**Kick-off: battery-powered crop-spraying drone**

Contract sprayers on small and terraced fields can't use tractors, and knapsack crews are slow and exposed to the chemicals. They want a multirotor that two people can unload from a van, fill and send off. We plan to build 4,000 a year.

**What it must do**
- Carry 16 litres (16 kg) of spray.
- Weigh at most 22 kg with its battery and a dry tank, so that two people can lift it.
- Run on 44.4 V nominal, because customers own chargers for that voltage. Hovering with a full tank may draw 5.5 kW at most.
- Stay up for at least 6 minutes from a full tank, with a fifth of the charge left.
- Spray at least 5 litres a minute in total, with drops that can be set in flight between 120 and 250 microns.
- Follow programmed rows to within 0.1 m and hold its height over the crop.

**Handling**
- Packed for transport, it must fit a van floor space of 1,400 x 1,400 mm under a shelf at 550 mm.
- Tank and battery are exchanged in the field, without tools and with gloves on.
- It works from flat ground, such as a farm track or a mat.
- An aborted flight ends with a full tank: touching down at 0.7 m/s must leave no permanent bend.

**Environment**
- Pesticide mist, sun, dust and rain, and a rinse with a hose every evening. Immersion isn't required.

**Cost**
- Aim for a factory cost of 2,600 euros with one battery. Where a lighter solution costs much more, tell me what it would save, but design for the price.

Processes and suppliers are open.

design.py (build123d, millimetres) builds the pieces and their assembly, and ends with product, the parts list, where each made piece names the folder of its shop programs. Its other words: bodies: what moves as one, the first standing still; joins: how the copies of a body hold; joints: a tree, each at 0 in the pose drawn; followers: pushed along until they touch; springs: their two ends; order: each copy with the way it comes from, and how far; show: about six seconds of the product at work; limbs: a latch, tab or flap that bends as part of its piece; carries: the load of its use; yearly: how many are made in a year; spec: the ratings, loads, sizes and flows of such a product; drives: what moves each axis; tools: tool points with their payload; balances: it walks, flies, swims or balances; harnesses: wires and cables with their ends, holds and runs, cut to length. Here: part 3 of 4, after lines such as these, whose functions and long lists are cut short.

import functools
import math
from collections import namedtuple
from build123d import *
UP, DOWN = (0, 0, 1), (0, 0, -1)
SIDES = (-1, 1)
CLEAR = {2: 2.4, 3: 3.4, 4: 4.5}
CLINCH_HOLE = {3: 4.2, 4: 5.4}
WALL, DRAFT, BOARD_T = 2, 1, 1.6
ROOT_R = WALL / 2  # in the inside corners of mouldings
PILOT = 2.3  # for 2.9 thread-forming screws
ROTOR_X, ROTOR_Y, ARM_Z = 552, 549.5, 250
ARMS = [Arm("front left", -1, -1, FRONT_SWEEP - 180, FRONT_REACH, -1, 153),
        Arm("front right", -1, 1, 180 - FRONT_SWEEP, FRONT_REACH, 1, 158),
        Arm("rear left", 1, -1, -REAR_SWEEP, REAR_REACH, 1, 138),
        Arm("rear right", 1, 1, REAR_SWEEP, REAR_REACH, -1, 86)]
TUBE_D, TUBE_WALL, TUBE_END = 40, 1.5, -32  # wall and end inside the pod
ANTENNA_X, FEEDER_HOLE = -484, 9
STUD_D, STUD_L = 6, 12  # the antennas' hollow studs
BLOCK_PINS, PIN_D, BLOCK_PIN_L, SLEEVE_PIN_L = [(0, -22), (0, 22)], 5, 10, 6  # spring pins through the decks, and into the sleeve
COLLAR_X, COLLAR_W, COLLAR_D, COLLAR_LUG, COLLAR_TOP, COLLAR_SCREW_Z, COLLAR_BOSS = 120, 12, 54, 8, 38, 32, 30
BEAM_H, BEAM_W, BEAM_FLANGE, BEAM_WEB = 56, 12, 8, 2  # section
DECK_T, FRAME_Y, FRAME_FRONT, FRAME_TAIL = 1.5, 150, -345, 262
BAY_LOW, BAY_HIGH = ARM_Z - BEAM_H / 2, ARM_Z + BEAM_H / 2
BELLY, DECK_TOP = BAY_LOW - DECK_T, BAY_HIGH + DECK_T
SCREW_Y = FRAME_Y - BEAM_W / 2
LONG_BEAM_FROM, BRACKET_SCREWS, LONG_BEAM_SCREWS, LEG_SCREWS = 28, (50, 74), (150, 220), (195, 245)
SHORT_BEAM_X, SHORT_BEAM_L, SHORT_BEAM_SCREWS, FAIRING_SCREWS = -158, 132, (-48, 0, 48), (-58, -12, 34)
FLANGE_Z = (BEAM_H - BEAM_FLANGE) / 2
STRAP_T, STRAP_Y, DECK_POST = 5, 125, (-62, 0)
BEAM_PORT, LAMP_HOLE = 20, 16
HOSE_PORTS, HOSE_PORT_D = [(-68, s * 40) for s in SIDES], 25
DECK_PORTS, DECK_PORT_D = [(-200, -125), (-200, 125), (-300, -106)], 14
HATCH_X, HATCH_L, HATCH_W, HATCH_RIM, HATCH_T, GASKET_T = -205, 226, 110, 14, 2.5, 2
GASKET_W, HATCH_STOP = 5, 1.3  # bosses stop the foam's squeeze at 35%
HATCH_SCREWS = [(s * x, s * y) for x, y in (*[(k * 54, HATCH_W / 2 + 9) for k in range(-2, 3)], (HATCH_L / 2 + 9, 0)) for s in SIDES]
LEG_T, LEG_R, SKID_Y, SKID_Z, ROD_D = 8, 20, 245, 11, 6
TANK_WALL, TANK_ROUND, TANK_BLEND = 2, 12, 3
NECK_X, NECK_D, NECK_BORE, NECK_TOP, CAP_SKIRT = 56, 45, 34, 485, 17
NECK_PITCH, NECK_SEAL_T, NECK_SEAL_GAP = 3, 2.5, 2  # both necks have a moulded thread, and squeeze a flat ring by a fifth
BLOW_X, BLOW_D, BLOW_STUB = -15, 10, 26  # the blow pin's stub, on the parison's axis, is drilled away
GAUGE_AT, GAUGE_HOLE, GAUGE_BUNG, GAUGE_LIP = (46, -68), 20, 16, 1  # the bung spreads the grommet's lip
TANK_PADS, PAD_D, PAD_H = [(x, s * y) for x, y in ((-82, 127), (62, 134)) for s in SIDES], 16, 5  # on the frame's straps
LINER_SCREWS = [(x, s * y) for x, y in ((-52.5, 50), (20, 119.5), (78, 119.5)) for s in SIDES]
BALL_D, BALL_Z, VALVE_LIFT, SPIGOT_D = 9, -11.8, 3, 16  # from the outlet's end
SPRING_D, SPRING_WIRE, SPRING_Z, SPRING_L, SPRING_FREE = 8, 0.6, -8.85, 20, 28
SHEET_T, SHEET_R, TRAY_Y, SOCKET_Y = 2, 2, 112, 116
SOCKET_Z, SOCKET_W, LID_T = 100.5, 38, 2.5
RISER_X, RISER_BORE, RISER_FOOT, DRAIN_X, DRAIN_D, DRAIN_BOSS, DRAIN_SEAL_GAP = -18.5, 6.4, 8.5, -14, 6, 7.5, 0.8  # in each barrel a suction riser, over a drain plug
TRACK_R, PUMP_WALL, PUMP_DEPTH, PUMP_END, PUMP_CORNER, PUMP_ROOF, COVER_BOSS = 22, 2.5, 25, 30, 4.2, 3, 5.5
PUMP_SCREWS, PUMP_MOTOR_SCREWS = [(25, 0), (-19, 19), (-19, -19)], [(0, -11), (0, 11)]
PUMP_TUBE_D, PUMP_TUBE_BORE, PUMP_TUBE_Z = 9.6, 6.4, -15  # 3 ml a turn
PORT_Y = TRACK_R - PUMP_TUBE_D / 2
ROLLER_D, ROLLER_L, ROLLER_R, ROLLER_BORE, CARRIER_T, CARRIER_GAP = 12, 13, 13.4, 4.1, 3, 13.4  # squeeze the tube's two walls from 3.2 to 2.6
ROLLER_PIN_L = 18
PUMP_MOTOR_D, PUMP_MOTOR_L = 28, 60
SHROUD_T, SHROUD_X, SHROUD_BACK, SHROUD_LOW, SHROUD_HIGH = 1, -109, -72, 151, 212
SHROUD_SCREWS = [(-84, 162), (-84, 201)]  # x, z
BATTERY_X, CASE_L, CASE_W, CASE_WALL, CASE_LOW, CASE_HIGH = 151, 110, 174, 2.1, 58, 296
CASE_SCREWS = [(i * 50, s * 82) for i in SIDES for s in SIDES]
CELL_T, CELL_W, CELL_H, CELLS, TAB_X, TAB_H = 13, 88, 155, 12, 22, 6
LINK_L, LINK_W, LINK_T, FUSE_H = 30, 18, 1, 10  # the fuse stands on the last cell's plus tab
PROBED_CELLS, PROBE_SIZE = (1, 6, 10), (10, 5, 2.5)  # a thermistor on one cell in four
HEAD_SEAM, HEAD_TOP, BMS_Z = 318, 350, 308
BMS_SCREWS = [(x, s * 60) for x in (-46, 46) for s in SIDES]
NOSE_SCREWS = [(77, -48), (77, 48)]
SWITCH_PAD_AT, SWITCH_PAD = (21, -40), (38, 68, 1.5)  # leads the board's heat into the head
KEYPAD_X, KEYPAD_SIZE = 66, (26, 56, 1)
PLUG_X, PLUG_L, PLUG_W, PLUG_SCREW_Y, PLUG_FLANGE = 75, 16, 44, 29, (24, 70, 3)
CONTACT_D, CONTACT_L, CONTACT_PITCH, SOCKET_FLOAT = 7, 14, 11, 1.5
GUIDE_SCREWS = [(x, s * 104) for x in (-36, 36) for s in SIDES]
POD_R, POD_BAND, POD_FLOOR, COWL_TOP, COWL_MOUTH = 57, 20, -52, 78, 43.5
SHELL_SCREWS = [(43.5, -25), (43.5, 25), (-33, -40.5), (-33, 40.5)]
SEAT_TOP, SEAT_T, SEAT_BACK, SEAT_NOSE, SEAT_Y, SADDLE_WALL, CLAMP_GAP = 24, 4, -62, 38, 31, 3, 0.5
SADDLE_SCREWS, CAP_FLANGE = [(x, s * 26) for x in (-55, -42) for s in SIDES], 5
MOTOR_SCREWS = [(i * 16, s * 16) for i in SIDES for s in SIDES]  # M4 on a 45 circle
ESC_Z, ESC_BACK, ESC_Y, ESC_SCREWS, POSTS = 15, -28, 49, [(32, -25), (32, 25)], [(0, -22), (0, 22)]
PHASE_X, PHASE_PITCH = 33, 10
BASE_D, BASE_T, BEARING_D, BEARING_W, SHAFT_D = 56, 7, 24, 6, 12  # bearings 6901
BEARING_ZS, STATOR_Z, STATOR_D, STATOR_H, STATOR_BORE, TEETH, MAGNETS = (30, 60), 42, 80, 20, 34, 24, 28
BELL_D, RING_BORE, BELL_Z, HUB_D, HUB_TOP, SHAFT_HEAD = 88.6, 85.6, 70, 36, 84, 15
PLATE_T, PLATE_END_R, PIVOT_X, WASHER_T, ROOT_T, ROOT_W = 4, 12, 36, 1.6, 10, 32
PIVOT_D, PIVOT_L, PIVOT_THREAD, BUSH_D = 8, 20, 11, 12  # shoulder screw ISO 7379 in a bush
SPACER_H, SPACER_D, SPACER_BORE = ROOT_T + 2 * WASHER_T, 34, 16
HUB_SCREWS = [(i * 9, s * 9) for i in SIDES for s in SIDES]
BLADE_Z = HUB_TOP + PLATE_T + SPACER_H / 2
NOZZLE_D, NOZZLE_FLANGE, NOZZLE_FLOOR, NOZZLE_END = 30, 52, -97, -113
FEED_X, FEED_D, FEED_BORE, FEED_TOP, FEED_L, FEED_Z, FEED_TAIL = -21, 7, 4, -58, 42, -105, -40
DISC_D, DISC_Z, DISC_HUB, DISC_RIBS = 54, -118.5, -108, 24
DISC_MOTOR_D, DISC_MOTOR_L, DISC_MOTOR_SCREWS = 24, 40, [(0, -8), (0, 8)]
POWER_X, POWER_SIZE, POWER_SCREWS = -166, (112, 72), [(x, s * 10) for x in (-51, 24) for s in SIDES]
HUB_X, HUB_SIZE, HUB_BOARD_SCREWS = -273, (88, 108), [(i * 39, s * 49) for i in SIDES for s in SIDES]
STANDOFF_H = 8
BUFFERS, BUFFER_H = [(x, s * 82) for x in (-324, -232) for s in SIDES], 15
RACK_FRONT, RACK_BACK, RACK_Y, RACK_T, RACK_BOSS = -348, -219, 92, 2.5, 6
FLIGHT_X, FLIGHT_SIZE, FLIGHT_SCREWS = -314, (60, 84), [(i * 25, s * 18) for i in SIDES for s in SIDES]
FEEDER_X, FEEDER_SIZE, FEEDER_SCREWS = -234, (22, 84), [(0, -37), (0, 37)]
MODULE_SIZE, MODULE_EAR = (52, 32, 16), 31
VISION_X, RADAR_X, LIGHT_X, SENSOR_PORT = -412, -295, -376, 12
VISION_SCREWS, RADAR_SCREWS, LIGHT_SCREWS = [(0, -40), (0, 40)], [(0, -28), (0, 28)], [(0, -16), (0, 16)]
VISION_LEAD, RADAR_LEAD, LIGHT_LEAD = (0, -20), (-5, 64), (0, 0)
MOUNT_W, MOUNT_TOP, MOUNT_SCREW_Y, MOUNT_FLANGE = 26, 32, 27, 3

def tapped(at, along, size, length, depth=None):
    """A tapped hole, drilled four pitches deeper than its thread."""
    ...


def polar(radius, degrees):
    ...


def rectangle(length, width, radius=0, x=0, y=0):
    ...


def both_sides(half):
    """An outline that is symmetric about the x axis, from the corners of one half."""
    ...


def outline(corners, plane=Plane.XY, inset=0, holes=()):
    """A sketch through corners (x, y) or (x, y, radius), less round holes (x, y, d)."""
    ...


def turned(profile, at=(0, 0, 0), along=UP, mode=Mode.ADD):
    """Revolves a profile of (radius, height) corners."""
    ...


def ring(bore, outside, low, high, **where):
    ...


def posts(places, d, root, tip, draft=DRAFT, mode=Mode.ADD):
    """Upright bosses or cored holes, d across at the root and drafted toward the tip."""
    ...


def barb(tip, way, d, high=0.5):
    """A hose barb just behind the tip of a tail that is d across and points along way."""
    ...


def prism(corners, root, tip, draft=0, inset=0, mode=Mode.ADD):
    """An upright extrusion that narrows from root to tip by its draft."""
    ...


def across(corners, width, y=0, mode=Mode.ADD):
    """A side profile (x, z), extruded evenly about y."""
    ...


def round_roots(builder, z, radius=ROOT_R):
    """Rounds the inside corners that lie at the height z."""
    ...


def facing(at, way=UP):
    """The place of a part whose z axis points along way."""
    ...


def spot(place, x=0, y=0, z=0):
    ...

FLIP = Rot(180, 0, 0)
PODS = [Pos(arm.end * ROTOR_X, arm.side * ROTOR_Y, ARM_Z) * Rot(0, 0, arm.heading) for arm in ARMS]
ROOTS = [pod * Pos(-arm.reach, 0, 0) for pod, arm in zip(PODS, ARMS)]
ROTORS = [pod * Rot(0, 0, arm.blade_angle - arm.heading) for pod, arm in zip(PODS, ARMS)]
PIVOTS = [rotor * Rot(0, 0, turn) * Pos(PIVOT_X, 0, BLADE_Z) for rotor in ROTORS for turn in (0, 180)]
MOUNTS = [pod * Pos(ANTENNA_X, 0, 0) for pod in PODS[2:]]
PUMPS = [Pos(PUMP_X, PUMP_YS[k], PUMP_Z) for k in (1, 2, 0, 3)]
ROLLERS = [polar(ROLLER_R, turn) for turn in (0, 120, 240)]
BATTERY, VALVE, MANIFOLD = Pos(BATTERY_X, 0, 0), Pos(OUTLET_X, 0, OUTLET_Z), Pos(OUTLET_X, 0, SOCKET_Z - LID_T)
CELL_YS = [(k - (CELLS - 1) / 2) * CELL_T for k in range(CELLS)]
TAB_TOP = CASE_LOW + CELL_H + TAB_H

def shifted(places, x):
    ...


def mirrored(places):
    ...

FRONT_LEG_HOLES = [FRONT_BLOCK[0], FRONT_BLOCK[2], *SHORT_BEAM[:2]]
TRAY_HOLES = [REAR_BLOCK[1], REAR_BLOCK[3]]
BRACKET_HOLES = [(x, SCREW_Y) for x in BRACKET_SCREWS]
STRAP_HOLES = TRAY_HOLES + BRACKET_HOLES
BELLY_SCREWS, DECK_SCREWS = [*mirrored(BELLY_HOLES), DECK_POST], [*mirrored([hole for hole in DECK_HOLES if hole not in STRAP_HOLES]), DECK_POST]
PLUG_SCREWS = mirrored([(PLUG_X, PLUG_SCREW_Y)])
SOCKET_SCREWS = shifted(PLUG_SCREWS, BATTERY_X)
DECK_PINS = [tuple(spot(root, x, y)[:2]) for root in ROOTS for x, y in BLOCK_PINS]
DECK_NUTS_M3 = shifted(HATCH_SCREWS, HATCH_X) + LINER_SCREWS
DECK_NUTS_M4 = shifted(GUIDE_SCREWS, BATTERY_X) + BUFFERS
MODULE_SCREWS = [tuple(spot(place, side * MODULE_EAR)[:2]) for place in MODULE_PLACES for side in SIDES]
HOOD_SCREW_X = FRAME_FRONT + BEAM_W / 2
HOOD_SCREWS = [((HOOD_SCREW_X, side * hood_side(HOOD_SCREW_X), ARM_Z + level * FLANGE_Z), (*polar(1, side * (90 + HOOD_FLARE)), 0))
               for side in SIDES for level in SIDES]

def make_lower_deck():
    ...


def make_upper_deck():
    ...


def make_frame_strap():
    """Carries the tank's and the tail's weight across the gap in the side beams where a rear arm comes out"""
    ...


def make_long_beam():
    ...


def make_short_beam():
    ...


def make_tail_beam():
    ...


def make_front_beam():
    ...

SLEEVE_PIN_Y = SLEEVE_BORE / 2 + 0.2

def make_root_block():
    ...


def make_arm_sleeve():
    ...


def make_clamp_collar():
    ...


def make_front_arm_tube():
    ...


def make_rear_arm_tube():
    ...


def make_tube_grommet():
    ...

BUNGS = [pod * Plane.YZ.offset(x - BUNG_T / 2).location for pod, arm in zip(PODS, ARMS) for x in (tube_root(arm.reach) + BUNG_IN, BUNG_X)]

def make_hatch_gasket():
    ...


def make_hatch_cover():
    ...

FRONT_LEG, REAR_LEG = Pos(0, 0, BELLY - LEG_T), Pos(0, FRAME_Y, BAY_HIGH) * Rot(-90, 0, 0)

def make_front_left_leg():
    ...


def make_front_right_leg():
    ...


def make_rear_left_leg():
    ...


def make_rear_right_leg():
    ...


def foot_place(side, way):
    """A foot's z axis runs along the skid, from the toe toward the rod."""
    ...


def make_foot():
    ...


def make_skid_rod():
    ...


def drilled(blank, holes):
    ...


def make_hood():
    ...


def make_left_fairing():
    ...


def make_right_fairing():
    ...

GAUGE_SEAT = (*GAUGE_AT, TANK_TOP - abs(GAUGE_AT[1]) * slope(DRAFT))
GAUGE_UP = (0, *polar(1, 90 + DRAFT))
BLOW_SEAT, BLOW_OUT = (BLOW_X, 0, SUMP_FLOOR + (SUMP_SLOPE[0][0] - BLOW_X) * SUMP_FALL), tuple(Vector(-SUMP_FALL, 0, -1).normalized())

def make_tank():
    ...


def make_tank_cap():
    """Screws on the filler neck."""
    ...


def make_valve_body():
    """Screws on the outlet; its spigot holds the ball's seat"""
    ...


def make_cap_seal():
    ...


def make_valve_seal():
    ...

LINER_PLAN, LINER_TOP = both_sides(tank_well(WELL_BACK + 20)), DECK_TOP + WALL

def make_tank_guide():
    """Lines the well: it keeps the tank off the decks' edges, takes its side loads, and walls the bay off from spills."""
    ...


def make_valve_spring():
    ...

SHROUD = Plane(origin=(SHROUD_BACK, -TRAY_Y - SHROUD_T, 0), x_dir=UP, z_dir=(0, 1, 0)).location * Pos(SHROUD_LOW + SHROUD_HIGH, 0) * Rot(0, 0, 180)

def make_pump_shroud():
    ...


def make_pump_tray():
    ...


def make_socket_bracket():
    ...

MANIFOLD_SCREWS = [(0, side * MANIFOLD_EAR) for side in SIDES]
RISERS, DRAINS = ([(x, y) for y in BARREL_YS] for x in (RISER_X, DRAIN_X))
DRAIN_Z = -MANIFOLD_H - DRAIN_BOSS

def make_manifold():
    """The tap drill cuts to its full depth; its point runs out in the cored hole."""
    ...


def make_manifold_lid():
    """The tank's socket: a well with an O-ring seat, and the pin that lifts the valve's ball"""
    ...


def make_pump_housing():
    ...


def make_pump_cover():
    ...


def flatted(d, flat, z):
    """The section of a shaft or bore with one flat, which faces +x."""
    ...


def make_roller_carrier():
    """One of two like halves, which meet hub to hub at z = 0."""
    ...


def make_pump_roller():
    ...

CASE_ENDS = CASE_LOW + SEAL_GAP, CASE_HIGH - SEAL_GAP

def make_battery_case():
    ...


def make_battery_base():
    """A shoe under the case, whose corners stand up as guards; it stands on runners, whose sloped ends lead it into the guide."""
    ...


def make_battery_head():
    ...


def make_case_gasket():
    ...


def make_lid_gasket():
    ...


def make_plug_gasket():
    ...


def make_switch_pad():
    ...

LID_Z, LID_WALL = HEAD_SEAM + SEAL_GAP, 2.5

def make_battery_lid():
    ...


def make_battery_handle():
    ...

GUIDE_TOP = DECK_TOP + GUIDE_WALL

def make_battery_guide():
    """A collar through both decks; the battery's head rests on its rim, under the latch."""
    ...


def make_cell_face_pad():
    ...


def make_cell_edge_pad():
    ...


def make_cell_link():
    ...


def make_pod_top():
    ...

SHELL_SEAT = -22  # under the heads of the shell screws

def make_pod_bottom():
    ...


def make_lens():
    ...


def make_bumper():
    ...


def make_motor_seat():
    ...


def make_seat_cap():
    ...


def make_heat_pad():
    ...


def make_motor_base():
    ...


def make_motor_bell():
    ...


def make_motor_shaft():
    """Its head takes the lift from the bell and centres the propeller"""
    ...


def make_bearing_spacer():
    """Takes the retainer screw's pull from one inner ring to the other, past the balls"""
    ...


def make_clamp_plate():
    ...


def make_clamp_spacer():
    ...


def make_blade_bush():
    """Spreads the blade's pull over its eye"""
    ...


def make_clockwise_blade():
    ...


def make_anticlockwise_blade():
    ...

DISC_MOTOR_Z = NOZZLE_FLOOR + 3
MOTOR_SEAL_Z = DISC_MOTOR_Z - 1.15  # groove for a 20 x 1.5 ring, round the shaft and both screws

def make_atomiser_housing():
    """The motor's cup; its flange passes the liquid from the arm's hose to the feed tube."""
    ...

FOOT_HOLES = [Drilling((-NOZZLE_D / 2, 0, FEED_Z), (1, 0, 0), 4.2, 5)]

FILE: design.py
def atomiser_foot_moulding():
    """A chamber under the motor, which drains round the disc's hub"""
    r = NOZZLE_D / 2
    with BuildPart() as foot:
        turned([(r, NOZZLE_FLOOR + 1.5), (r - 0.3, NOZZLE_END, 2), (7.5, NOZZLE_END), (7.5, NOZZLE_END + 1.5), (r - WALL - 0.3, NOZZLE_END + 3, ROOT_R),
                (r - WALL, NOZZLE_FLOOR), (r - WALL, NOZZLE_FLOOR + 1.5)])
    return foot.part


def make_atomiser_foot():
    return drilled(atomiser_foot_moulding(), FOOT_HOLES)


def make_atomiser_disc():
    with BuildPart() as disc:
        with BuildSketch(Plane.XY.offset(DISC_Z)):  # the rim's teeth shed even drops
            Polygon(*[polar(DISC_D / 2 - k % 2, k * 90 / DISC_RIBS) for k in range(4 * DISC_RIBS)], align=None)
        extrude(amount=1.6)
        with BuildSketch(Plane.XY.offset(DISC_Z)):
            with PolarLocations(17.5, DISC_RIBS):
                Rectangle(15, 1)
        extrude(amount=3.2)
        posts([(0, 0)], 8.4, DISC_Z, DISC_HUB)
        extrude(flatted(4.24, 3.74, DISC_HUB), DISC_Z - DISC_HUB, taper=0.6, mode=Mode.SUBTRACT)
    return disc.part


def make_feed_tube():
    with BuildPart() as tube:
        ring(FEED_BORE, FEED_D, -FEED_L, 0)
    return tube.part


# ---------------------------------------------------------------- Avionics

MOUNT_HOLES = [tapped((0, 0, MOUNT_TOP), DOWN, STUD_D, STUD_L + 5)]


def antenna_clamp_moulding():
    plan = rectangle(MOUNT_W, 2 * MOUNT_SCREW_Y + 10, 5)
    with BuildPart() as clamp:
        prism(plan, CLAMP_GAP, CLAMP_GAP + MOUNT_FLANGE, inset=-1)
        ring(0, TUBE_D + 2 * SADDLE_WALL, -MOUNT_W, MOUNT_W, along=(1, 0, 0))
        prism(plan, CLAMP_GAP, MOUNT_TOP, DRAFT, mode=Mode.INTERSECT)
        posts([(0, 0)], 14, TUBE_D / 2 - 2, MOUNT_TOP)
        ring(0, TUBE_D, -MOUNT_W, MOUNT_W, along=(1, 0, 0), mode=Mode.SUBTRACT)
        posts([(0, 0)], FEEDER_HOLE - 0.3, TUBE_D / 2 + 0.5, TUBE_D / 2 - 2.5)  # lines the tube's hole for the feeder and keys the clamp
        posts([(0, 0)], 4.9, MOUNT_TOP, TUBE_D / 2 - 2.5, 0.6, Mode.SUBTRACT)
        posts([(0, side * MOUNT_SCREW_Y) for side in SIDES], CLEAR[3] + 0.1, CLAMP_GAP + MOUNT_FLANGE, CLAMP_GAP, mode=Mode.SUBTRACT)
    return clamp.part


def make_antenna_clamp():
    return drilled(antenna_clamp_moulding(), MOUNT_HOLES)


def make_antenna_frame():
    """A tray on rubber buffers over the hatch, for flight controller, radio modules and antenna hub"""
    plan = rectangle(RACK_BACK - RACK_FRONT, 2 * RACK_Y, 10, (RACK_FRONT + RACK_BACK) / 2)
    boards = shifted(FLIGHT_SCREWS, FLIGHT_X) + shifted(FEEDER_SCREWS, FEEDER_X)
    with BuildPart() as frame:
        prism(plan, 0, RACK_T + 5, DRAFT)
        prism(plan, RACK_T + 5, RACK_T, DRAFT, WALL, Mode.SUBTRACT)
        posts(boards, 6.4, RACK_T, RACK_T + RACK_BOSS)
        posts(boards, PILOT + 0.1, RACK_T + RACK_BOSS, 0, 0.6, Mode.SUBTRACT)
        posts(MODULE_SCREWS, 6.4, 0, -RACK_BOSS)
        posts(MODULE_SCREWS, PILOT + 0.1, RACK_T, -RACK_BOSS, 0.6, Mode.SUBTRACT)
        posts(BUFFERS, CLEAR[4], RACK_T, 0, 0, Mode.SUBTRACT)
    return frame.part


def make_controller_lid():
    hood = rectangle(42, 54, 5)
    with BuildPart() as lid:
        prism(rectangle(FLIGHT_SIZE[0], 56, 5), 0, WALL)
        prism(hood, 0, 12, 2)
        fillet(lid.edges().group_by(Axis.Z)[-1], ROOT_R + WALL)
        prism(hood, 0, 12 - WALL, 2, WALL, Mode.SUBTRACT)
        for z in (WALL, 12 - WALL):
            round_roots(lid, z)
        posts(FLIGHT_SCREWS, CLEAR[3], WALL, 0, 0, Mode.SUBTRACT)
    return lid.part


# Each board's sockets: x, y, turn, and for a row of wire pads its count, pitch and hole
Board = namedtuple("Board", "corners screws sockets")
HEAVY_PITCH = 12
HEAVY_PADS = (2, HEAVY_PITCH, 4.5)
ESC_BOARD = Board(both_sides([(ESC_BACK, 34, 3), (-25, 44, 3), (-14, ESC_Y, 3), (14, ESC_Y, 3), (29, 42, 3), (SEAT_NOSE, 33, 3)]), POSTS + ESC_SCREWS,
                  {"J1": (-13, -25, 0, 2, 9, 3.4), "J2": (PHASE_X, 0, 90, 3, PHASE_PITCH, 3.4), "J3": (-13, 26, 0), "J4": (7, 36, 0)})
POWER_BOARD = Board(rectangle(*POWER_SIZE, 3), POWER_SCREWS,
                    {"J1": (48, -HEAVY_PITCH, -90, *HEAVY_PADS), "J2": (48, HEAVY_PITCH, 90, *HEAVY_PADS),
                     "J3": (-38, -24, 180), "J4": (-38, 24, 0), "J5": (28, -24, 180), "J6": (28, 24, 0), "J7": (-40, 0, 90)})
HUB_BOARD = Board(rectangle(*HUB_SIZE, 3), HUB_BOARD_SCREWS,
                  {"J1": (36, 0, 90), "J2": (38, -35, 90), "J3": (38, 35, 90), "J4": (38, -17, 90), "J5": (38, 17, 90),
                   "J6": (22, -9, 90), "J7": (22, 9, 90), "J8": (22, -26, 90), "J9": (22, 26, 90), "J10": (-22, -46, 0), "J11": (-22, 40, 0),
                   "J12": (-28, -8, 90), "J13": (-28, 6, 90), "J14": (10, -44, 90), "J15": (10, 44, 90)})
FLIGHT_BOARD = Board(rectangle(*FLIGHT_SIZE, 3), FLIGHT_SCREWS,
                     {"J1": (-8, -35, 0), "J2": (16, -35, 0), "J3": (16, 35, 0), "J4": (3, 35, 0), "J5": (-12, 35, 0)})
FEEDER_BOARD = Board(rectangle(*FEEDER_SIZE, 3), FEEDER_SCREWS,
                     {"J1": (6, 0, 90), "J2": (-5.5, -27, 180), "J3": (-5.5, 27, 180), "J4": (5.5, -27, 0), "J5": (5.5, 27, 0),
                      "J6": (6, -19, 90), "J7": (6, -11, 90), "J8": (6, 11, -90)})
BATTERY_BOARD = Board(both_sides([(-52, 68, 3), (-36, 80, 3), (36, 80, 3), (56, 66, 3), (85, 28, 3)]), BMS_SCREWS,
                      {"J1": (-TAB_X, CELL_YS[-1], 0, *HEAVY_PADS), "J2": (-TAB_X, CELL_YS[0], 0, *HEAVY_PADS), "J3": (PLUG_X, 0, 90, 4, CONTACT_PITCH, 4.5),
                       "J4": (29, 20, 90), "J5": (-TAB_X, 0, 90), "J7": (53, 30, 90), "J8": (-TAB_X, 22, 90)})


def bare_board(board):
    holes = [(x, y, 3.2) for x, y in board.screws]
    for x, y, turn, count, pitch, d in (row for row in board.sockets.values() if len(row) > 3):
        holes += [(*spot(Pos(x, y) * Rot(0, 0, turn), (k - (count - 1) / 2) * pitch)[:2], d) for k in range(count)]
    with BuildPart() as laminate:
        extrude(outline(board.corners, holes=holes), BOARD_T)
    return laminate.part


def make_speed_controller():
    return bare_board(ESC_BOARD)


def make_power_hub():
    return bare_board(POWER_BOARD)


def make_central_hub():
    return bare_board(HUB_BOARD)


def make_flight_controller():
    return bare_board(FLIGHT_BOARD)


def make_antenna_hub():
    return bare_board(FEEDER_BOARD)


def make_battery_board():
    return bare_board(BATTERY_BOARD)


# ---------------------------------------------------------------- Bought units

def make_stator():
    top = STATOR_Z + STATOR_H
    with BuildPart() as stator:
        with BuildSketch(Plane.XY.offset(STATOR_Z)):
            Circle(STATOR_D / 2)
            Circle(STATOR_D / 2 - 1.5, mode=Mode.SUBTRACT)
            with PolarLocations(STATOR_D / 2, TEETH, 180 / TEETH):
                Rectangle(6, 2, mode=Mode.SUBTRACT)
            Circle(27)
            Circle(STATOR_BORE / 2, mode=Mode.SUBTRACT)
        extrude(amount=STATOR_H)
        chamfer(stator.edges().filter_by(GeomType.CIRCLE).group_by(SortBy.RADIUS)[0], 0.6)
        with Locations((0, 0, (STATOR_Z + top) / 2)), PolarLocations(32.6, TEETH):
            Box(12.4, 6.2, STATOR_H + 8)  # coils
    return stator.part


def make_magnet_ring():
    with BuildPart() as rotor:
        ring(RING_BORE, BELL_D, STATOR_Z - 2, BELL_Z)
        chamfer(rotor.edges().filter_by(GeomType.CIRCLE).group_by(SortBy.RADIUS)[0], 0.5)
        with Locations((0, 0, STATOR_Z + STATOR_H / 2)), PolarLocations(STATOR_D / 2 + 1.7, MAGNETS):
            Box(2.6, 7.5, STATOR_H)
    return rotor.part


def make_disc_motor():
    with BuildPart() as motor:
        ring(0, DISC_MOTOR_D, DISC_MOTOR_Z, DISC_MOTOR_Z + DISC_MOTOR_L)
        posts([(0, 0)], 4.06, DISC_MOTOR_Z, DISC_MOTOR_Z + 24, 0, Mode.SUBTRACT)
        posts(DISC_MOTOR_SCREWS, 2, DISC_MOTOR_Z, DISC_MOTOR_Z + 4, 0, Mode.SUBTRACT)
    return motor.part


def make_disc_shaft():
    with BuildPart() as shaft:
        ring(0, 4, DISC_HUB, DISC_MOTOR_Z + 23.9)
        extrude(flatted(4, 3.5, DISC_Z + 0.3), DISC_HUB - DISC_Z)
        ring(0, 3, DISC_Z - 3, DISC_Z + 0.3)
    return shaft.part


def make_pump_motor():
    with BuildPart() as motor:
        turned([(0, PUMP_MOTOR_L), (PUMP_MOTOR_D / 2 - 0.3, PUMP_MOTOR_L, 1.5), (PUMP_MOTOR_D / 2 - 0.3, 27), (PUMP_MOTOR_D / 2, 27), (PUMP_MOTOR_D / 2, 0),
                (7, 0), (7, -2), (3.03, -2), (3.03, 15), (0, 15)])
        posts(PUMP_MOTOR_SCREWS, 3, 0, 6, 0, Mode.SUBTRACT)
    return motor.part


def make_pump_shaft():
    shoulder = PUMP_TUBE_Z + CARRIER_GAP / 2 + CARRIER_T
    with BuildPart() as shaft:
        ring(0, 6, shoulder, 14.9)
        extrude(flatted(6, 5.5, shoulder), -19)
    return shaft.part


def make_pump_tube():
    with BuildPart() as tube:
        with BuildLine() as path:
            Line((PUMP_END, PORT_Y), (0, PORT_Y))
            ThreePointArc((0, PORT_Y), (-PORT_Y, 0), (0, -PORT_Y))
            Line((0, -PORT_Y), (PUMP_END, -PORT_Y))
        with BuildSketch(Plane.YZ.offset(PUMP_END)), Locations((PORT_Y, 0)):
            Circle(PUMP_TUBE_D / 2)
            Circle(PUMP_TUBE_BORE / 2, mode=Mode.SUBTRACT)
        sweep(path=path.line)
    return tube.part


TAIL_L, ELBOW_X = 13, 8  # hose fittings


def make_inlet_fitting():
    with BuildPart() as fitting:
        turned([(2.2, -9), (3.1, -9), (3.4, -6), (3.4, 0), (5.5, 0), (5.5, 2), (2.3, 2), (2.1, TAIL_L), (1.4, TAIL_L), (1.4, 2), (2.2, 0)], along=(1, 0, 0))
        barb((TAIL_L, 0, 0), (1, 0, 0), 4.2)
    return fitting.part


def make_outlet_elbow():
    with BuildPart() as elbow:
        turned([(0, -9), (3.1, -9), (3.4, -6), (3.4, 0), (5.5, 0), (5.5, 2), (3.2, 2), (3.2, ELBOW_X + 3.2, 1.5), (0, ELBOW_X + 3.2)], along=(1, 0, 0))
        posts([(ELBOW_X, 0)], 4.6, 0, TAIL_L)
        barb((ELBOW_X, 0, TAIL_L), UP, 4.2)
        ring(0, 3.6, -9, ELBOW_X + 1.6, along=(1, 0, 0), mode=Mode.SUBTRACT)
        posts([(ELBOW_X, 0)], 2.8, 0, TAIL_L, 0, Mode.SUBTRACT)
    return elbow.part

def make_feed_elbow():
    reach = -FEED_X - NOZZLE_D / 2
    with BuildPart() as elbow:
        turned([(0, -3.5), (3.5, -3.5, 1.5), (3.5, FEED_TOP - FEED_L - FEED_Z), (2.2, FEED_TOP - FEED_L - FEED_Z), (2.1, TAIL_L), (0, TAIL_L)])
        turned([(0, 0), (2.9, 0), (2.9, reach), (2.1, reach), (2.1, reach + 4), (0, reach + 4)], along=(1, 0, 0))
        barb((0, 0, TAIL_L), UP, 4.2)
        ring(0, 2.6, -1.6, TAIL_L, mode=Mode.SUBTRACT)
        ring(0, 2.4, 0, reach + 4, along=(1, 0, 0), mode=Mode.SUBTRACT)
    return elbow.part


def make_strainer():
    """A slotted thimble; its roof and peg seat the valve's spring."""
    roof = SPRING_Z + SPRING_L
    with BuildPart() as strainer:
        turned([(7.48, -NECK_SEAL_GAP), (8.7, -NECK_SEAL_GAP), (8.7, roof + 1.5, 1), (0, roof + 1.5), (0, roof - 4), (3.2, roof - 4), (3.2, roof), (7.48, roof)])
        with Locations((0, 0, 6)), PolarLocations(8, 20):
            Box(3, 1, 8, mode=Mode.SUBTRACT)
    return strainer.part


def make_valve_ball():
    with BuildPart() as ball:
        Sphere(BALL_D / 2)
    return ball.part


def make_level_gauge():
    """Head with vent and radio, barbed bung, stem and float."""
    r = GAUGE_BUNG / 2
    with BuildPart() as gauge:
        turned([(0, 11), (r, 11, 4), (r, 4), (r + 2, 4), (r + 2, 2), (r, 2), (r, -4), (r + 0.5, -4.5), (r - 0.6, -8), (3, -10), (3, -290), (r - 0.5, -290, 2), (r - 0.5, -315, 2), (0, -315)])
    return gauge.part


def make_cell():
    with BuildPart() as cell:
        prism(rectangle(CELL_W, CELL_T, 3), 0, CELL_H)
        for side in SIDES:
            prism(rectangle(26, 4, 0, side * TAB_X), CELL_H, CELL_H + TAB_H)
    return cell.part


def make_pack_fuse():
    with BuildPart() as fuse:
        for z in (0, FUSE_H - LINK_T):
            prism(rectangle(26, 10, 1), z, z + LINK_T)
        prism(rectangle(20, 9, 1), LINK_T, FUSE_H - LINK_T)
    return fuse.part


def make_cell_probe():
    with BuildPart() as probe:
        prism(rectangle(*PROBE_SIZE[:2], 1), 0, PROBE_SIZE[2])
    return probe.part


CONTACTS = [(0, (k - 1.5) * CONTACT_PITCH) for k in range(4)]
PLUG_FACE, SOCKET_FOOT = CASE_ENDS[1] - PLUG_FLANGE[2], BAY_LOW + BUFFER_H
PLUG_EARS = mirrored([(0, PLUG_SCREW_Y)])


def make_battery_plug():
    """The live half: its contacts lie sunk behind funnels, and its flange is screwed to the head."""
    with BuildPart() as plug:
        prism(rectangle(PLUG_L, PLUG_W, 2), PLUG_FACE, BMS_Z)
        prism(rectangle(*PLUG_FLANGE[:2], 5), PLUG_FACE, CASE_ENDS[1])
        posts(CONTACTS, CONTACT_D + 0.04, PLUG_FACE, PLUG_FACE + CONTACT_L, 0, Mode.SUBTRACT)
        posts(CONTACTS, CONTACT_D + 3, PLUG_FACE, PLUG_FACE + 3, 30, Mode.SUBTRACT)
        posts(PLUG_EARS, CLEAR[3], PLUG_FACE, CASE_ENDS[1], 0, Mode.SUBTRACT)
    return plug.part


def make_battery_socket():
    """The dead half: round-nosed pins on a face that sheds water."""
    face = PLUG_FACE - 0.5
    with BuildPart() as socket:
        prism(rectangle(PLUG_L, PLUG_W, 2), SOCKET_FOOT, face)
        prism(rectangle(PLUG_L, 2 * PLUG_SCREW_Y + 15, 6), SOCKET_FOOT, SOCKET_FOOT + 3)
        for x, y in CONTACTS:
            turned([(0, 0), (CONTACT_D / 2, 0), (CONTACT_D / 2, CONTACT_L, 2.5), (0, CONTACT_L)], (x, y, face))
        posts(PLUG_EARS, CLEAR[4], SOCKET_FOOT, SOCKET_FOOT + 3, 0, Mode.SUBTRACT)
    return socket.part


def make_keypad():
    """A membrane with the power key and four charge lamps."""
    length, width, high = KEYPAD_SIZE
    with BuildPart() as keypad:
        prism(rectangle(length, width, 4), 0, high)
        posts([(0, -16)], 14, high, high + 0.6, 45)
        posts([(0, 7 * k) for k in range(4)], 3.5, high, high + 0.3, 45)
    return keypad.part


def make_drain_plug():
    with BuildPart() as plug:
        ring(0, DRAIN_D, -10, 0)
        ring(0, DRAIN_D + 5, 0, 1.2)
        hexagon(8, 1.2, 3.5)
    return plug.part


def make_blow_plug():
    with BuildPart() as plug:
        ring(0, BLOW_D, -TANK_WALL, 0)
        ring(0, BLOW_D + 6, 0, 1.5)
    return plug.part


def make_module():
    """A sealed, finned case with two ears; its sockets are in the top."""
    length, width, height = MODULE_SIZE
    with BuildPart() as module:
        prism(rectangle(length, width, 4), 0, height)
        chamfer(module.edges().group_by(Axis.Z)[-1], 1)
        prism(rectangle(2 * MODULE_EAR + 9, 12, 4), 0, WALL)
        posts([(side * MODULE_EAR, 0) for side in SIDES], CLEAR[3], 0, WALL, 0, Mode.SUBTRACT)
        with Locations((0, 0, height)), GridLocations(4, 0, 5, 1):
            Box(2, width, 3, mode=Mode.SUBTRACT)
    return module.part


def make_rtk_antenna():
    with BuildPart() as antenna:
        turned([(0, -STUD_L), (STUD_D / 2, -STUD_L), (STUD_D / 2, 0), (13, 0), (13, 7), (19, 12, 3), (19, 30, 6), (10.5, 38, 3), (10, 76, 2), (0, 76)])
    return antenna.part


def make_link_antenna():
    with BuildPart() as antenna:
        turned([(0, -STUD_L), (STUD_D / 2, -STUD_L), (STUD_D / 2, 0), (11, 0), (11, 14, 2), (7, 20), (6.5, 78, 3), (0, 78)])
    return antenna.part


def sensor_fixings(screws, lead):
    posts(screws, 3, 0, -8, 0, Mode.SUBTRACT)
    posts([lead], SENSOR_PORT - 1, 0, 4, 10)


def make_vision_unit():
    with BuildPart() as unit:
        prism(rectangle(36, 124, 8), 0, -34)
        fillet(unit.edges().group_by(Axis.Z)[0], 3)
        for y in (-42, 0, 42):
            turned([(0, 0.5), (3, 1.2), (4.5, 0), (0, 0)], (-18, y, -26), (1, 0, 0), Mode.SUBTRACT)
        sensor_fixings(VISION_SCREWS, VISION_LEAD)
    return unit.part


def make_terrain_radar():
    with BuildPart() as radar:
        prism(rectangle(60, 150, 10), 0, -14)
        prism(rectangle(54, 84, 10), -14, -30, 10)
        posts([(0, -58)], 18, -14, -22, 5)  # the optical flow camera
        sensor_fixings(RADAR_SCREWS, RADAR_LEAD)
    return radar.part


def make_searchlight():
    with BuildPart() as light:
        prism(rectangle(14, 44, 3), 0, -9)
        for side in SIDES:
            across([(-5, -9), (5, -9), (0, -44), (-14, -60, 3), (-21, -54, 3), (-9, -40)], 2, side * 18)
        ring(0, 5, -18, 18, at=(-14, 0, -54), along=(0, 1, 0))
        turned([(0, -14), (9, -14, 3), (15.5, -4), (15.5, 12), (13.5, 12), (13, 10), (0, 10)], (-18, 0, -56), (-1, 0, -0.5))
        sensor_fixings(LIGHT_SCREWS, LIGHT_LEAD)
    return light.part


def make_tail_light():
    with BuildPart() as light:
        turned([(0, -20), (LAMP_HOLE / 2 - 1, -20), (LAMP_HOLE / 2 - 0.05, -4), (LAMP_HOLE / 2 - 0.05, 0), (14, 0), (14, 3), (12, 9, 5), (0, 10)])
    return light.part


# ---------------------------------------------------------------- Standard parts

HEADS = {"ISO4762": {2: (3.8, 2, 1.5), 3: (5.5, 3, 2.5), 4: (7, 4, 3)},  # across, high, key
         "ISO7380": {3: (5.7, 1.65, 2), 4: (7.6, 2.2, 2.5), 5: (9.5, 2.75, 3)}}


def hexagon(across_flats, low, high, mode=Mode.ADD):
    prism([polar(across_flats / math.sqrt(3), 60 * k) for k in range(6)], low, high, mode=mode)


@functools.cache
def make_screw(standard, size, length):
    d, high, key = HEADS[standard][size]
    head = [(d / 2, high, size / 10)] if standard == "ISO4762" else [(d / 2, 0.15 * high), (0.42 * d, 0.62 * high), (0.25 * d, high)]
    with BuildPart() as screw:
        turned([(0, -length), (0.39 * size, -length), (size / 2, 0.12 * size - length), (size / 2, 0), (d / 2, 0), *head, (0, high)])
        hexagon(key, 0.4 * high, high, Mode.SUBTRACT)
    return screw.part


def make_hatch_screw():
    with BuildPart() as screw:
        turned([(0, -8), (1.2, -8), (1.5, -7.7), (1.5, -1.86), (3.36, 0), (0, 0)])
        hexagon(2, -1.2, 0, Mode.SUBTRACT)
    return screw.part


def make_blade_bolt():
    r, end = PIVOT_D / 2 - 0.015, -PIVOT_L - PIVOT_THREAD
    with BuildPart() as bolt:
        turned([(0, end), (2.4, end), (3, end + 0.6), (3, -PIVOT_L), (r - 0.3, -PIVOT_L), (r, 0.3 - PIVOT_L), (r, 0), (6.5, 0), (6.5, 5.5, 0.6), (0, 5.5)])
        hexagon(4, 2.2, 5.5, Mode.SUBTRACT)
    return bolt.part


def make_spring_pin(length):
    with BuildPart() as pin:
        ring(PIN_D - 2, PIN_D, 0, length)
        chamfer(pin.edges().filter_by(GeomType.CIRCLE).group_by(SortBy.RADIUS)[-1], 0.4)
        prism(rectangle(PIN_D, 0.5, x=PIN_D / 2), 0, length, mode=Mode.SUBTRACT)
    return pin.part


@functools.cache
def make_tapping_screw(length):
    with BuildPart() as screw:
        turned([(0, -length), (0.3, -length), (1.45, 2.3 - length), (1.45, 0), (2.75, 0), (2.75, 1.4), (1.8, 2.4), (0, 2.4)])
        with Locations((0, 0, 2.4)), PolarLocations(0, 2, 0, 180):
            Box(2.8, 0.7, 2.6, mode=Mode.SUBTRACT)
    return screw.part


def make_lock_nut(size):
    flats_, body, high = {3: (5.5, 2.4, 4), 6: (10, 5.2, 7)}[size]
    with BuildPart() as nut:
        hexagon(flats_, 0, body)
        posts([(0, 0)], 0.94 * flats_, body, high, 15)
        posts([(0, 0)], size, 0, high, 0, Mode.SUBTRACT)
    return nut.part


def make_dome_nut():
    with BuildPart() as nut:
        hexagon(5.5, 0, 2.4)
        turned([(0, 2.4), (2.6, 2.4), (2.6, 6, 2.4), (0, 6)])
        posts([(0, 0)], 3, 0, 3.6, 0, Mode.SUBTRACT)
    return nut.part


@functools.cache
def make_clinch_nut(size):
    d, high = {3: (6.3, 1.5), 4: (7.9, 2)}[size]
    with BuildPart() as nut:
        ring(size, d, 0, high)
        ring(size, CLINCH_HOLE[size], -0.9, 0)
    return nut.part


@functools.cache
def make_ring(bore, outside, high, edge=0):
    """A washer, a clinch standoff or a bearing's ring."""
    with BuildPart() as part:
        ring(bore, outside, 0, high)
        if edge:
            chamfer(part.edges().filter_by(GeomType.CIRCLE), edge)
    return part.part


def make_deck_post():
    with BuildPart() as post:
        hexagon(8, 0, BEAM_H)
        for root, tip in ((0, 12), (BEAM_H, BEAM_H - 12)):
            posts([(0, 0)], 4, root, tip, 0, Mode.SUBTRACT)
    return post.part


POST_L = ESC_Z - POD_FLOOR - WALL


def make_pod_post():
    with BuildPart() as post:
        hexagon(5.5, -POST_L, 0)
        ring(0, 3, 0, 8)
        posts([(0, 0)], 3, -POST_L, 9 - POST_L, 0, Mode.SUBTRACT)
    return post.part


@functools.cache
def make_o_ring(bore, cord):
    with BuildPart() as seal:
        Torus((bore + cord) / 2, cord / 2)
    return seal.part


@functools.cache
def make_grommet(hole, bore, panel, lip=1.5):
    r = hole / 2
    with BuildPart() as grommet:
        turned([(bore / 2, 2, 0.8), (r + 2.5, 2, 1), (r + 2.5, 0), (r, 0), (r, -panel), (r + lip, -panel), (r + lip - 0.5, -panel - 2, 1), (bore / 2, -panel - 2, 0.8)])
    return grommet.part


def make_buffer():
    with BuildPart() as buffer:
        ring(0, 15, 0, BUFFER_H)
        ring(0, 4, -6, 0)
        posts([(0, 0)], 4, BUFFER_H, BUFFER_H - 6.5, 0, Mode.SUBTRACT)
    return buffer.part


# ---------------------------------------------------------------- Assembly

def at(places, z, frames=(Location(),), turn=Location()):
    """Places at height z, in each of the frames."""
    return [frame * Pos(x, y, z) * turn for frame in frames for x, y in places]


def lining(u, v, size):
    """The place of a pad on the inside of the battery's case, on the wall that faces (u, v)."""
    return Plane(origin=(BATTERY_X, 0, CASE_LOW + CELL_H / 2), x_dir=UP, z_dir=(-u, -v, 0)).offset(CASE_WALL - size / 2).location


AXIS = [(0, 0)]
LEFT = Rot(0, 0, 180)
HATCH_Z = DECK_TOP + HATCH_STOP
HUB_BOARD_Z = BELLY + STANDOFF_H
CLAMP_TOP = HUB_TOP + 2 * PLATE_T + SPACER_H
INLETS, OUTLETS = ([pump * Pos(PUMP_END, way * arm.side * PORT_Y, PUMP_TUBE_Z) for pump, arm in zip(PUMPS, ARMS)] for way in (-1, 1))
BEARINGS = [pod * Pos(0, 0, z) for pod in PODS for z in BEARING_ZS]
LINKS = [(TAB_X * (-1) ** k, y + CELL_T / 2) for k, y in enumerate(CELL_YS[:-1])]
LINK_NAMES = [f"Cell link-{k + 1}" for k in range(CELLS - 1)]
TUBES = [f"{end} arm tube-{n}" for end in ("Front", "Rear") for n in (1, 2)]
PROBES, CELL_TOP = [(0, CELL_YS[k]) for k in PROBED_CELLS], CASE_LOW + CELL_H
SHROUD_SEATS = [facing((x, s * TRAY_Y, z), (0, s, 0)) for s in SIDES for x, z in SHROUD_SCREWS]
COLLARS = [root * Pos(COLLAR_X, 0, 0) * Rot(0, 0, 180 * (arm.end == arm.side)) for root, arm in zip(ROOTS, ARMS)]  # screw heads outboard
CLAMP_HALVES = [mount * turn for mount in MOUNTS for turn in (Location(), FLIP)]
MOUNT_SCREWS = [(0, side * MOUNT_SCREW_Y) for side in SIDES]
SCREWS = {"Belly screw": ("ISO7380", 4, 10), "Deck screw": ("ISO7380", 4, 10), "Bracket screw": ("ISO7380", 4, 12), "Front leg screw": ("ISO7380", 4, 20),
          "Rear leg screw": ("ISO7380", 4, 20), "Collar screw": ("ISO4762", 4, 16), "Key screw": ("ISO4762", 4, 12), "Tank guide screw": ("ISO7380", 3, 6),
          "Hood screw": ("ISO7380", 3, 8), "Fairing screw": ("ISO7380", 3, 8), "Guide screw": ("ISO7380", 4, 8), "Socket screw": ("ISO7380", 4, 8),
          "Hub board screw": ("ISO7380", 3, 6), "Sensor screw": ("ISO7380", 3, 8), "Buffer screw": ("ISO7380", 4, 8), "Manifold screw": ("ISO7380", 4, 10),
          "Pump screw": ("ISO4762", 3, 35), "Pump motor screw": ("ISO7380", 3, 8), "Battery lid screw": ("ISO4762", 4, 35), "Battery base screw": ("ISO7380", 4, 12),
          "Saddle screw": ("ISO4762", 4, 12), "Motor screw": ("ISO7380", 4, 10), "Retainer screw": ("ISO7380", 5, 10), "Controller screw": ("ISO7380", 3, 8),
          "Propeller screw": ("ISO7380", 4, 30), "Plug screw": ("ISO7380", 3, 8), "Atomiser screw": ("ISO7380", 3, 12), "Disc motor screw": ("ISO4762", 2, 6),
          "Antenna screw": ("ISO4762", 3, 12), "Strap screw": ("ISO7380", 4, 16), "Battery board screw": ("ISO7380", 3, 6), "Shroud screw": ("ISO7380", 3, 6),
          "Battery nose screw": ("ISO4762", 4, 12)}
TAPPING = {"Shell screw": 32, "Module screw": 9.5, "Flight controller screw": 9.5, "Antenna hub screw": 9.5, "Handle screw": 13}

if __name__ == "__main__":
    piece = functools.cache(lambda make, *sizes: make(*sizes))

    def each(places, make, *sizes):
        return [place * piece(make, *sizes) for place in places]

    def screws(name, places):
        return each(places, make_screw, *SCREWS[name]) if name in SCREWS else each(places, make_tapping_screw, TAPPING[name])

    assembly = Compound(children=[
        Pos(0, 0, BELLY) * make_lower_deck(),  # Lower deck-1
        Pos(0, 0, BAY_HIGH) * make_upper_deck(),  # Upper deck-1
        *each([Pos(0, -SCREW_Y, ARM_Z) * FLIP, Pos(0, SCREW_Y, ARM_Z)], make_long_beam),  # Long beam
        *each([Pos(SHORT_BEAM_X, -SCREW_Y, ARM_Z) * LEFT, Pos(SHORT_BEAM_X, SCREW_Y, ARM_Z)], make_short_beam),  # Short beam
        Pos(HOOD_SCREW_X, 0, ARM_Z) * Rot(0, 0, 90) * make_front_beam(),  # Front beam-1
        Pos(FRAME_TAIL - BEAM_W / 2, 0, ARM_Z) * Rot(0, 0, -90) * make_tail_beam(),  # Tail beam-1
        *each(ROOTS, make_root_block),  # Root block
        *each(ROOTS, make_arm_sleeve),  # Arm sleeve
        *each(COLLARS, make_clamp_collar),  # Clamp collar
        *screws("Collar screw", at([(0, -COLLAR_LUG)], COLLAR_SCREW_Z, COLLARS, Rot(90, 0, 0))),  # Collar screw
        *screws("Key screw", at([(0, -COLLAR_BOSS)], 0, COLLARS, Rot(90, 0, 0))),  # Key screw
        *each([root * facing((0, s * SLEEVE_PIN_Y, 0), (0, s, 0)) for root in ROOTS for s in SIDES], make_spring_pin, SLEEVE_PIN_L),  # Sleeve pin
        *each(at(DECK_PINS, BELLY) + at(DECK_PINS, DECK_TOP, turn=FLIP), make_spring_pin, BLOCK_PIN_L),  # Deck pin
        *screws("Belly screw", at(BELLY_SCREWS, BELLY, turn=FLIP)),  # Belly screw
        *screws("Deck screw", at(DECK_SCREWS, DECK_TOP)),  # Deck screw
        Pos(*DECK_POST, BAY_LOW) * make_deck_post(),  # Deck post-1
        *each([Pos(0, 0, DECK_TOP + STRAP_T) * FLIP, Pos(0, 0, DECK_TOP)], make_frame_strap),  # Frame strap
        *screws("Strap screw", at(mirrored(STRAP_HOLES), DECK_TOP + STRAP_T)),  # Strap screw
        *each(at(DECK_NUTS_M3, BAY_HIGH, turn=FLIP), make_clinch_nut, 3),  # Deck nut M3
        *each(at(DECK_NUTS_M4, BAY_HIGH, turn=FLIP), make_clinch_nut, 4),  # Deck nut M4
        *each(at(HOSE_PORTS, BAY_LOW), make_grommet, HOSE_PORT_D, 21, DECK_T),  # Hose grommet
        *each(at(DECK_PORTS, DECK_TOP), make_grommet, DECK_PORT_D, 10, DECK_T),  # Deck grommet
        facing((FRAME_FRONT, 0, ARM_Z), (-1, 0, 0)) * make_grommet(BEAM_PORT, 15, BEAM_WEB),  # Beam grommet-1
        Pos(HATCH_X, 0, DECK_TOP) * make_hatch_gasket(),  # Hatch gasket-1
        Pos(HATCH_X, 0, HATCH_Z) * make_hatch_cover(),  # Hatch cover-1
        *each(at(shifted(HATCH_SCREWS, HATCH_X), HATCH_Z + HATCH_T), make_hatch_screw),  # Hatch screw
        Location() * make_hood(),  # Hood-1
        *screws("Hood screw", [facing(*screw) for screw in HOOD_SCREWS]),  # Hood screw
        Location() * make_left_fairing(),  # Left fairing-1
        Location() * make_right_fairing(),  # Right fairing-1
        *screws("Fairing screw", [facing((SHORT_BEAM_X + x, s * (FRAME_Y + WALL), ARM_Z + FLANGE_Z), (0, s, 0)) for s in SIDES for x in FAIRING_SCREWS]),  # Fairing screw
        facing((FRAME_TAIL, 0, ARM_Z), (1, 0, 0)) * make_tail_light(),  # Tail light-1

        LEFT * FRONT_LEG * make_front_left_leg(),  # Front left leg-1
        FRONT_LEG * make_front_right_leg(),  # Front right leg-1
        LEFT * REAR_LEG * make_rear_left_leg(),  # Rear left leg-1
        REAR_LEG * make_rear_right_leg(),  # Rear right leg-1
        *each([foot_place(s, way) for s in SIDES for way in (1, -1)], make_foot),  # Foot
        *each(at(mirrored([(0, SKID_Y)]), SKID_Z), make_skid_rod),  # Skid rod
        *screws("Front leg screw", at(mirrored(FRONT_LEG_HOLES), BELLY - LEG_T, turn=FLIP)),  # Front leg screw
        *screws("Rear leg screw", [facing((x, s * (FRAME_Y + LEG_T), ARM_Z + k * FLANGE_Z), (0, s, 0)) for s in SIDES for x in LEG_SCREWS for k in SIDES]),  # Rear leg screw

        *each(PODS[:2], make_front_arm_tube),  # Front arm tube
        *each(PODS[2:], make_rear_arm_tube),  # Rear arm tube
        *each(BUNGS, make_tube_grommet),  # Tube grommet
        *each(PODS, make_motor_seat),  # Motor seat
        *each(PODS, make_seat_cap),  # Seat cap
        *screws("Saddle screw", at(SADDLE_SCREWS, -CLAMP_GAP - CAP_FLANGE, PODS, FLIP)),  # Saddle screw
        *each(at(AXIS, ESC_Z + BOARD_T, PODS), make_heat_pad),  # Heat pad
        *each(at(AXIS, ESC_Z + BOARD_T, PODS, FLIP), make_speed_controller),  # Speed controller
        *screws("Controller screw", at(ESC_SCREWS, ESC_Z, PODS, FLIP)),  # Controller screw
        *each(at(POSTS, ESC_Z, PODS), make_pod_post),  # Pod post
        *each(PODS, make_pod_top),  # Pod top
        *each(PODS, make_pod_bottom),  # Pod bottom
        *screws("Shell screw", at(SHELL_SCREWS, SHELL_SEAT, PODS, FLIP)),  # Shell screw
        *each([pod * turn for pod in PODS for turn in (Location(), FLIP)], make_lens),  # Lens
        *each(PODS, make_bumper),  # Bumper

        *each(PODS, make_motor_base),  # Motor base
        *screws("Motor screw", at(MOTOR_SCREWS, SEAT_TOP - SEAT_T, PODS, FLIP)),  # Motor screw
        *each(PODS, make_stator),  # Stator
        *each(BEARINGS, make_ring, 16, BEARING_D, BEARING_W, 0.3),  # Bearing outer ring
        *each(BEARINGS, make_ring, SHAFT_D, 15.8, BEARING_W, 0.3),  # Bearing inner ring
        *each(at(AXIS, BEARING_ZS[0] + BEARING_W, PODS), make_bearing_spacer),  # Bearing spacer
        *each(ROTORS, make_motor_shaft),  # Motor shaft
        *each(ROTORS, make_motor_bell),  # Motor bell
        *each(ROTORS, make_magnet_ring),  # Magnet ring
        *each(at(AXIS, BEARING_ZS[0] - 1, ROTORS), make_ring, 5.3, 15, 1),  # Retainer washer
        *screws("Retainer screw", at(AXIS, BEARING_ZS[0] - 1, ROTORS, FLIP)),  # Retainer screw
        *each([rotor * Pos(0, 0, z) for rotor in ROTORS for z in (HUB_TOP, CLAMP_TOP - PLATE_T)], make_clamp_plate),  # Clamp plate
        *each(at(AXIS, HUB_TOP + PLATE_T, ROTORS), make_clamp_spacer),  # Clamp spacer
        *screws("Propeller screw", at(HUB_SCREWS, CLAMP_TOP, ROTORS)),  # Propeller screw
        *each(PIVOTS[:2] + PIVOTS[6:], make_clockwise_blade),  # Clockwise blade
        *each(PIVOTS[2:6], make_anticlockwise_blade),  # Anticlockwise blade
        *each([pivot * Pos(0, 0, z) for pivot in PIVOTS for z in (-SPACER_H / 2, ROOT_T / 2)], make_ring, 8.4, 16, WASHER_T),  # Friction washer
        *each(PIVOTS, make_blade_bush),  # Blade bush
        *each(at(AXIS, CLAMP_TOP - BLADE_Z, PIVOTS), make_blade_bolt),  # Blade bolt
        *each(at(AXIS, HUB_TOP - BLADE_Z, PIVOTS, FLIP), make_ring, 6.4, 12, WASHER_T),  # Blade nut washer
        *each(at(AXIS, HUB_TOP - BLADE_Z - WASHER_T, PIVOTS, FLIP), make_lock_nut, 6),  # Blade nut

        *each(PODS, make_atomiser_housing),  # Atomiser housing
        *screws("Atomiser screw", at(POSTS, POD_FLOOR - 3, PODS, FLIP)),  # Atomiser screw
        *each(PODS, make_disc_motor),  # Disc motor
        *each(PODS, make_disc_shaft),  # Disc motor shaft
        *screws("Disc motor screw", at(DISC_MOTOR_SCREWS, NOZZLE_FLOOR, PODS, FLIP)),  # Disc motor screw
        *each(at(AXIS, (DISC_MOTOR_Z + MOTOR_SEAL_Z) / 2, PODS), make_o_ring, 20, 1.5),  # Motor seal
        *each(PODS, make_atomiser_foot),  # Atomiser foot
        *each(at([(FEED_X, 0)], FEED_Z, PODS), make_feed_elbow),  # Feed elbow
        *each(at([(FEED_X, 0)], FEED_TOP, PODS), make_feed_tube),  # Feed tube
        *each(PODS, make_atomiser_disc),  # Atomiser disc
        *each(at(AXIS, DISC_Z, PODS, FLIP), make_dome_nut),  # Disc nut

        Pos(0, 0, BELLY - SHEET_T) * make_pump_tray(),  # Pump tray-1
        Pos(0, 0, BELLY - SHEET_T) * make_socket_bracket(),  # Socket bracket-1
        *screws("Bracket screw", at(mirrored(TRAY_HOLES + BRACKET_HOLES), BELLY - SHEET_T, turn=FLIP)),  # Bracket screw
        *each(at(PUMP_SCREWS, SHEET_T, PUMPS), make_clinch_nut, 3),  # Tray nut
        SHROUD * make_pump_shroud(),  # Pump shroud-1
        *each(at(AXIS, -SHEET_T, SHROUD_SEATS, FLIP), make_clinch_nut, 3),  # Shroud nut
        *screws("Shroud screw", at(AXIS, SHROUD_T, SHROUD_SEATS)),  # Shroud screw
        *each(PUMPS, make_pump_motor),  # Pump motor
        *each(PUMPS, make_pump_shaft),  # Pump motor shaft
        *each(PUMPS, make_pump_housing),  # Pump housing
        *screws("Pump motor screw", at(PUMP_MOTOR_SCREWS, -PUMP_ROOF, PUMPS, FLIP)),  # Pump motor screw
        *each([pump * Pos(0, 0, PUMP_TUBE_Z) * turn for pump in PUMPS for turn in (Location(), FLIP)], make_roller_carrier),  # Roller carrier
        *each(at(ROLLERS, PUMP_TUBE_Z - ROLLER_PIN_L / 2, PUMPS), make_ring, 0, 4, ROLLER_PIN_L, 0.4),  # Roller pin
        *each(at(ROLLERS, PUMP_TUBE_Z, PUMPS), make_pump_roller),  # Pump roller
        *each(at(AXIS, PUMP_TUBE_Z, PUMPS), make_pump_tube),  # Pump tube
        *each(INLETS, make_inlet_fitting),  # Inlet fitting
        *each(OUTLETS, make_outlet_elbow),  # Outlet elbow
        *each(at(AXIS, -PUMP_DEPTH, PUMPS), make_pump_cover),  # Pump cover
        *screws("Pump screw", at(PUMP_SCREWS, -PUMP_DEPTH - COVER_BOSS, PUMPS, FLIP)),  # Pump screw
        MANIFOLD * make_manifold(),  # Manifold-1
        MANIFOLD * make_manifold_lid(),  # Manifold lid-1
        *each(at(DRAINS, DRAIN_Z - DRAIN_SEAL_GAP, [MANIFOLD], FLIP), make_drain_plug),  # Drain plug
        *each(at(DRAINS, DRAIN_Z, [MANIFOLD], FLIP), make_ring, DRAIN_D, DRAIN_D + 4, 1),  # Drain seal
        MANIFOLD * Pos(0, 0, 1.1) * make_o_ring(15.5, 2),  # Socket seal-1
        *each(at(MANIFOLD_SCREWS, LID_T + SHEET_T, [MANIFOLD]), make_clinch_nut, 4),  # Bracket nut
        *screws("Manifold screw", at(MANIFOLD_SCREWS, -LID_T, [MANIFOLD], FLIP)),  # Manifold screw

        *each(at(TANK_PADS, DECK_TOP + STRAP_T), make_ring, 0, PAD_D, PAD_H, 1),  # Tank pad
        Location() * make_tank_guide(),  # Tank guide-1
        *screws("Tank guide screw", at(LINER_SCREWS, LINER_TOP)),  # Tank guide screw
        Location() * make_tank(),  # Tank-1
        Pos(NECK_X, 0, NECK_TOP) * make_tank_cap(),  # Tank cap-1
        Pos(NECK_X, 0, NECK_TOP) * make_cap_seal(),  # Cap seal-1
        facing(BLOW_SEAT, BLOW_OUT) * make_blow_plug(),  # Blow plug-1
        facing(GAUGE_SEAT, GAUGE_UP) * make_grommet(GAUGE_HOLE, GAUGE_BUNG - 1, TANK_WALL, GAUGE_LIP),  # Gauge grommet-1
        facing(GAUGE_SEAT, GAUGE_UP) * make_level_gauge(),  # Level gauge-1
        VALVE * make_valve_body(),  # Valve body-1
        VALVE * FLIP * make_valve_seal(),  # Valve seal-1
        VALVE * Pos(0, 0, BALL_Z) * make_valve_ball(),  # Valve ball-1
        VALVE * Pos(0, 0, SPRING_Z) * make_valve_spring(),  # Valve spring-1
        VALVE * make_strainer(),  # Strainer-1

        BATTERY * make_battery_guide(),  # Battery guide-1
        *screws("Guide screw", at(GUIDE_SCREWS, GUIDE_TOP, [BATTERY])),  # Guide screw
        BATTERY * Pos(PLUG_X, 0, 0) * make_battery_socket(),  # Battery socket-1
        *each(at(SOCKET_SCREWS, BAY_LOW), make_buffer),  # Socket buffer
        *each(at(SOCKET_SCREWS, BELLY, turn=FLIP), make_clinch_nut, 4),  # Socket nut
        *screws("Socket screw", at(SOCKET_SCREWS, SOCKET_FOOT + 3)),  # Socket screw
        BATTERY * make_battery_case(),  # Battery case-1
        *each([BATTERY * Pos(0, 0, z) for z in (CASE_LOW, CASE_ENDS[1])], make_case_gasket),  # Case gasket
        BATTERY * Pos(0, 0, CASE_LOW) * make_battery_base(),  # Battery base-1

        *screws("Battery base screw", at(CASE_SCREWS, CASE_LOW - 3, [BATTERY], FLIP)),  # Battery base screw
        *each([BATTERY * Pos(0, y, CASE_LOW) * Rot(0, 0, 180 * k) for k, y in enumerate(CELL_YS)], make_cell),  # Cell
        *each(at(LINKS, TAB_TOP, [BATTERY]), make_cell_link),  # Cell link
        BATTERY * Pos(-TAB_X, CELL_YS[-1], TAB_TOP) * make_pack_fuse(),  # Pack fuse-1
        *each(at(PROBES, CELL_TOP, [BATTERY]), make_cell_probe),  # Cell thermistor
        *each([lining(0, s, CASE_W) for s in SIDES], make_cell_face_pad),  # Cell face pad
        *each([lining(s, 0, CASE_L) for s in SIDES], make_cell_edge_pad),  # Cell edge pad
        BATTERY * make_battery_head(),  # Battery head-1
        BATTERY * Pos(*SWITCH_PAD_AT, BMS_Z - SWITCH_PAD[2]) * make_switch_pad(),  # Switch heat pad-1
        BATTERY * Pos(0, 0, BMS_Z) * make_battery_board(),  # Battery board-1
        *screws("Battery board screw", at(BMS_SCREWS, BMS_Z + BOARD_T, [BATTERY])),  # Battery board screw
        BATTERY * Pos(PLUG_X, 0, 0) * make_battery_plug(),  # Battery plug-1
        BATTERY * Pos(PLUG_X, 0, CASE_ENDS[1]) * make_plug_gasket(),  # Plug gasket-1
        *screws("Plug screw", at(PLUG_SCREWS, PLUG_FACE, [BATTERY], FLIP)),  # Plug screw
        BATTERY * Pos(0, 0, HEAD_SEAM) * make_lid_gasket(),  # Lid gasket-1
        BATTERY * make_battery_lid(),  # Battery lid-1
        *screws("Battery lid screw", at(CASE_SCREWS, LID_Z + 3, [BATTERY])),  # Battery lid screw
        *screws("Battery nose screw", at(NOSE_SCREWS, LID_Z + 3, [BATTERY])),  # Battery nose screw
        BATTERY * Pos(0, 0, HEAD_TOP) * make_battery_handle(),  # Battery handle-1
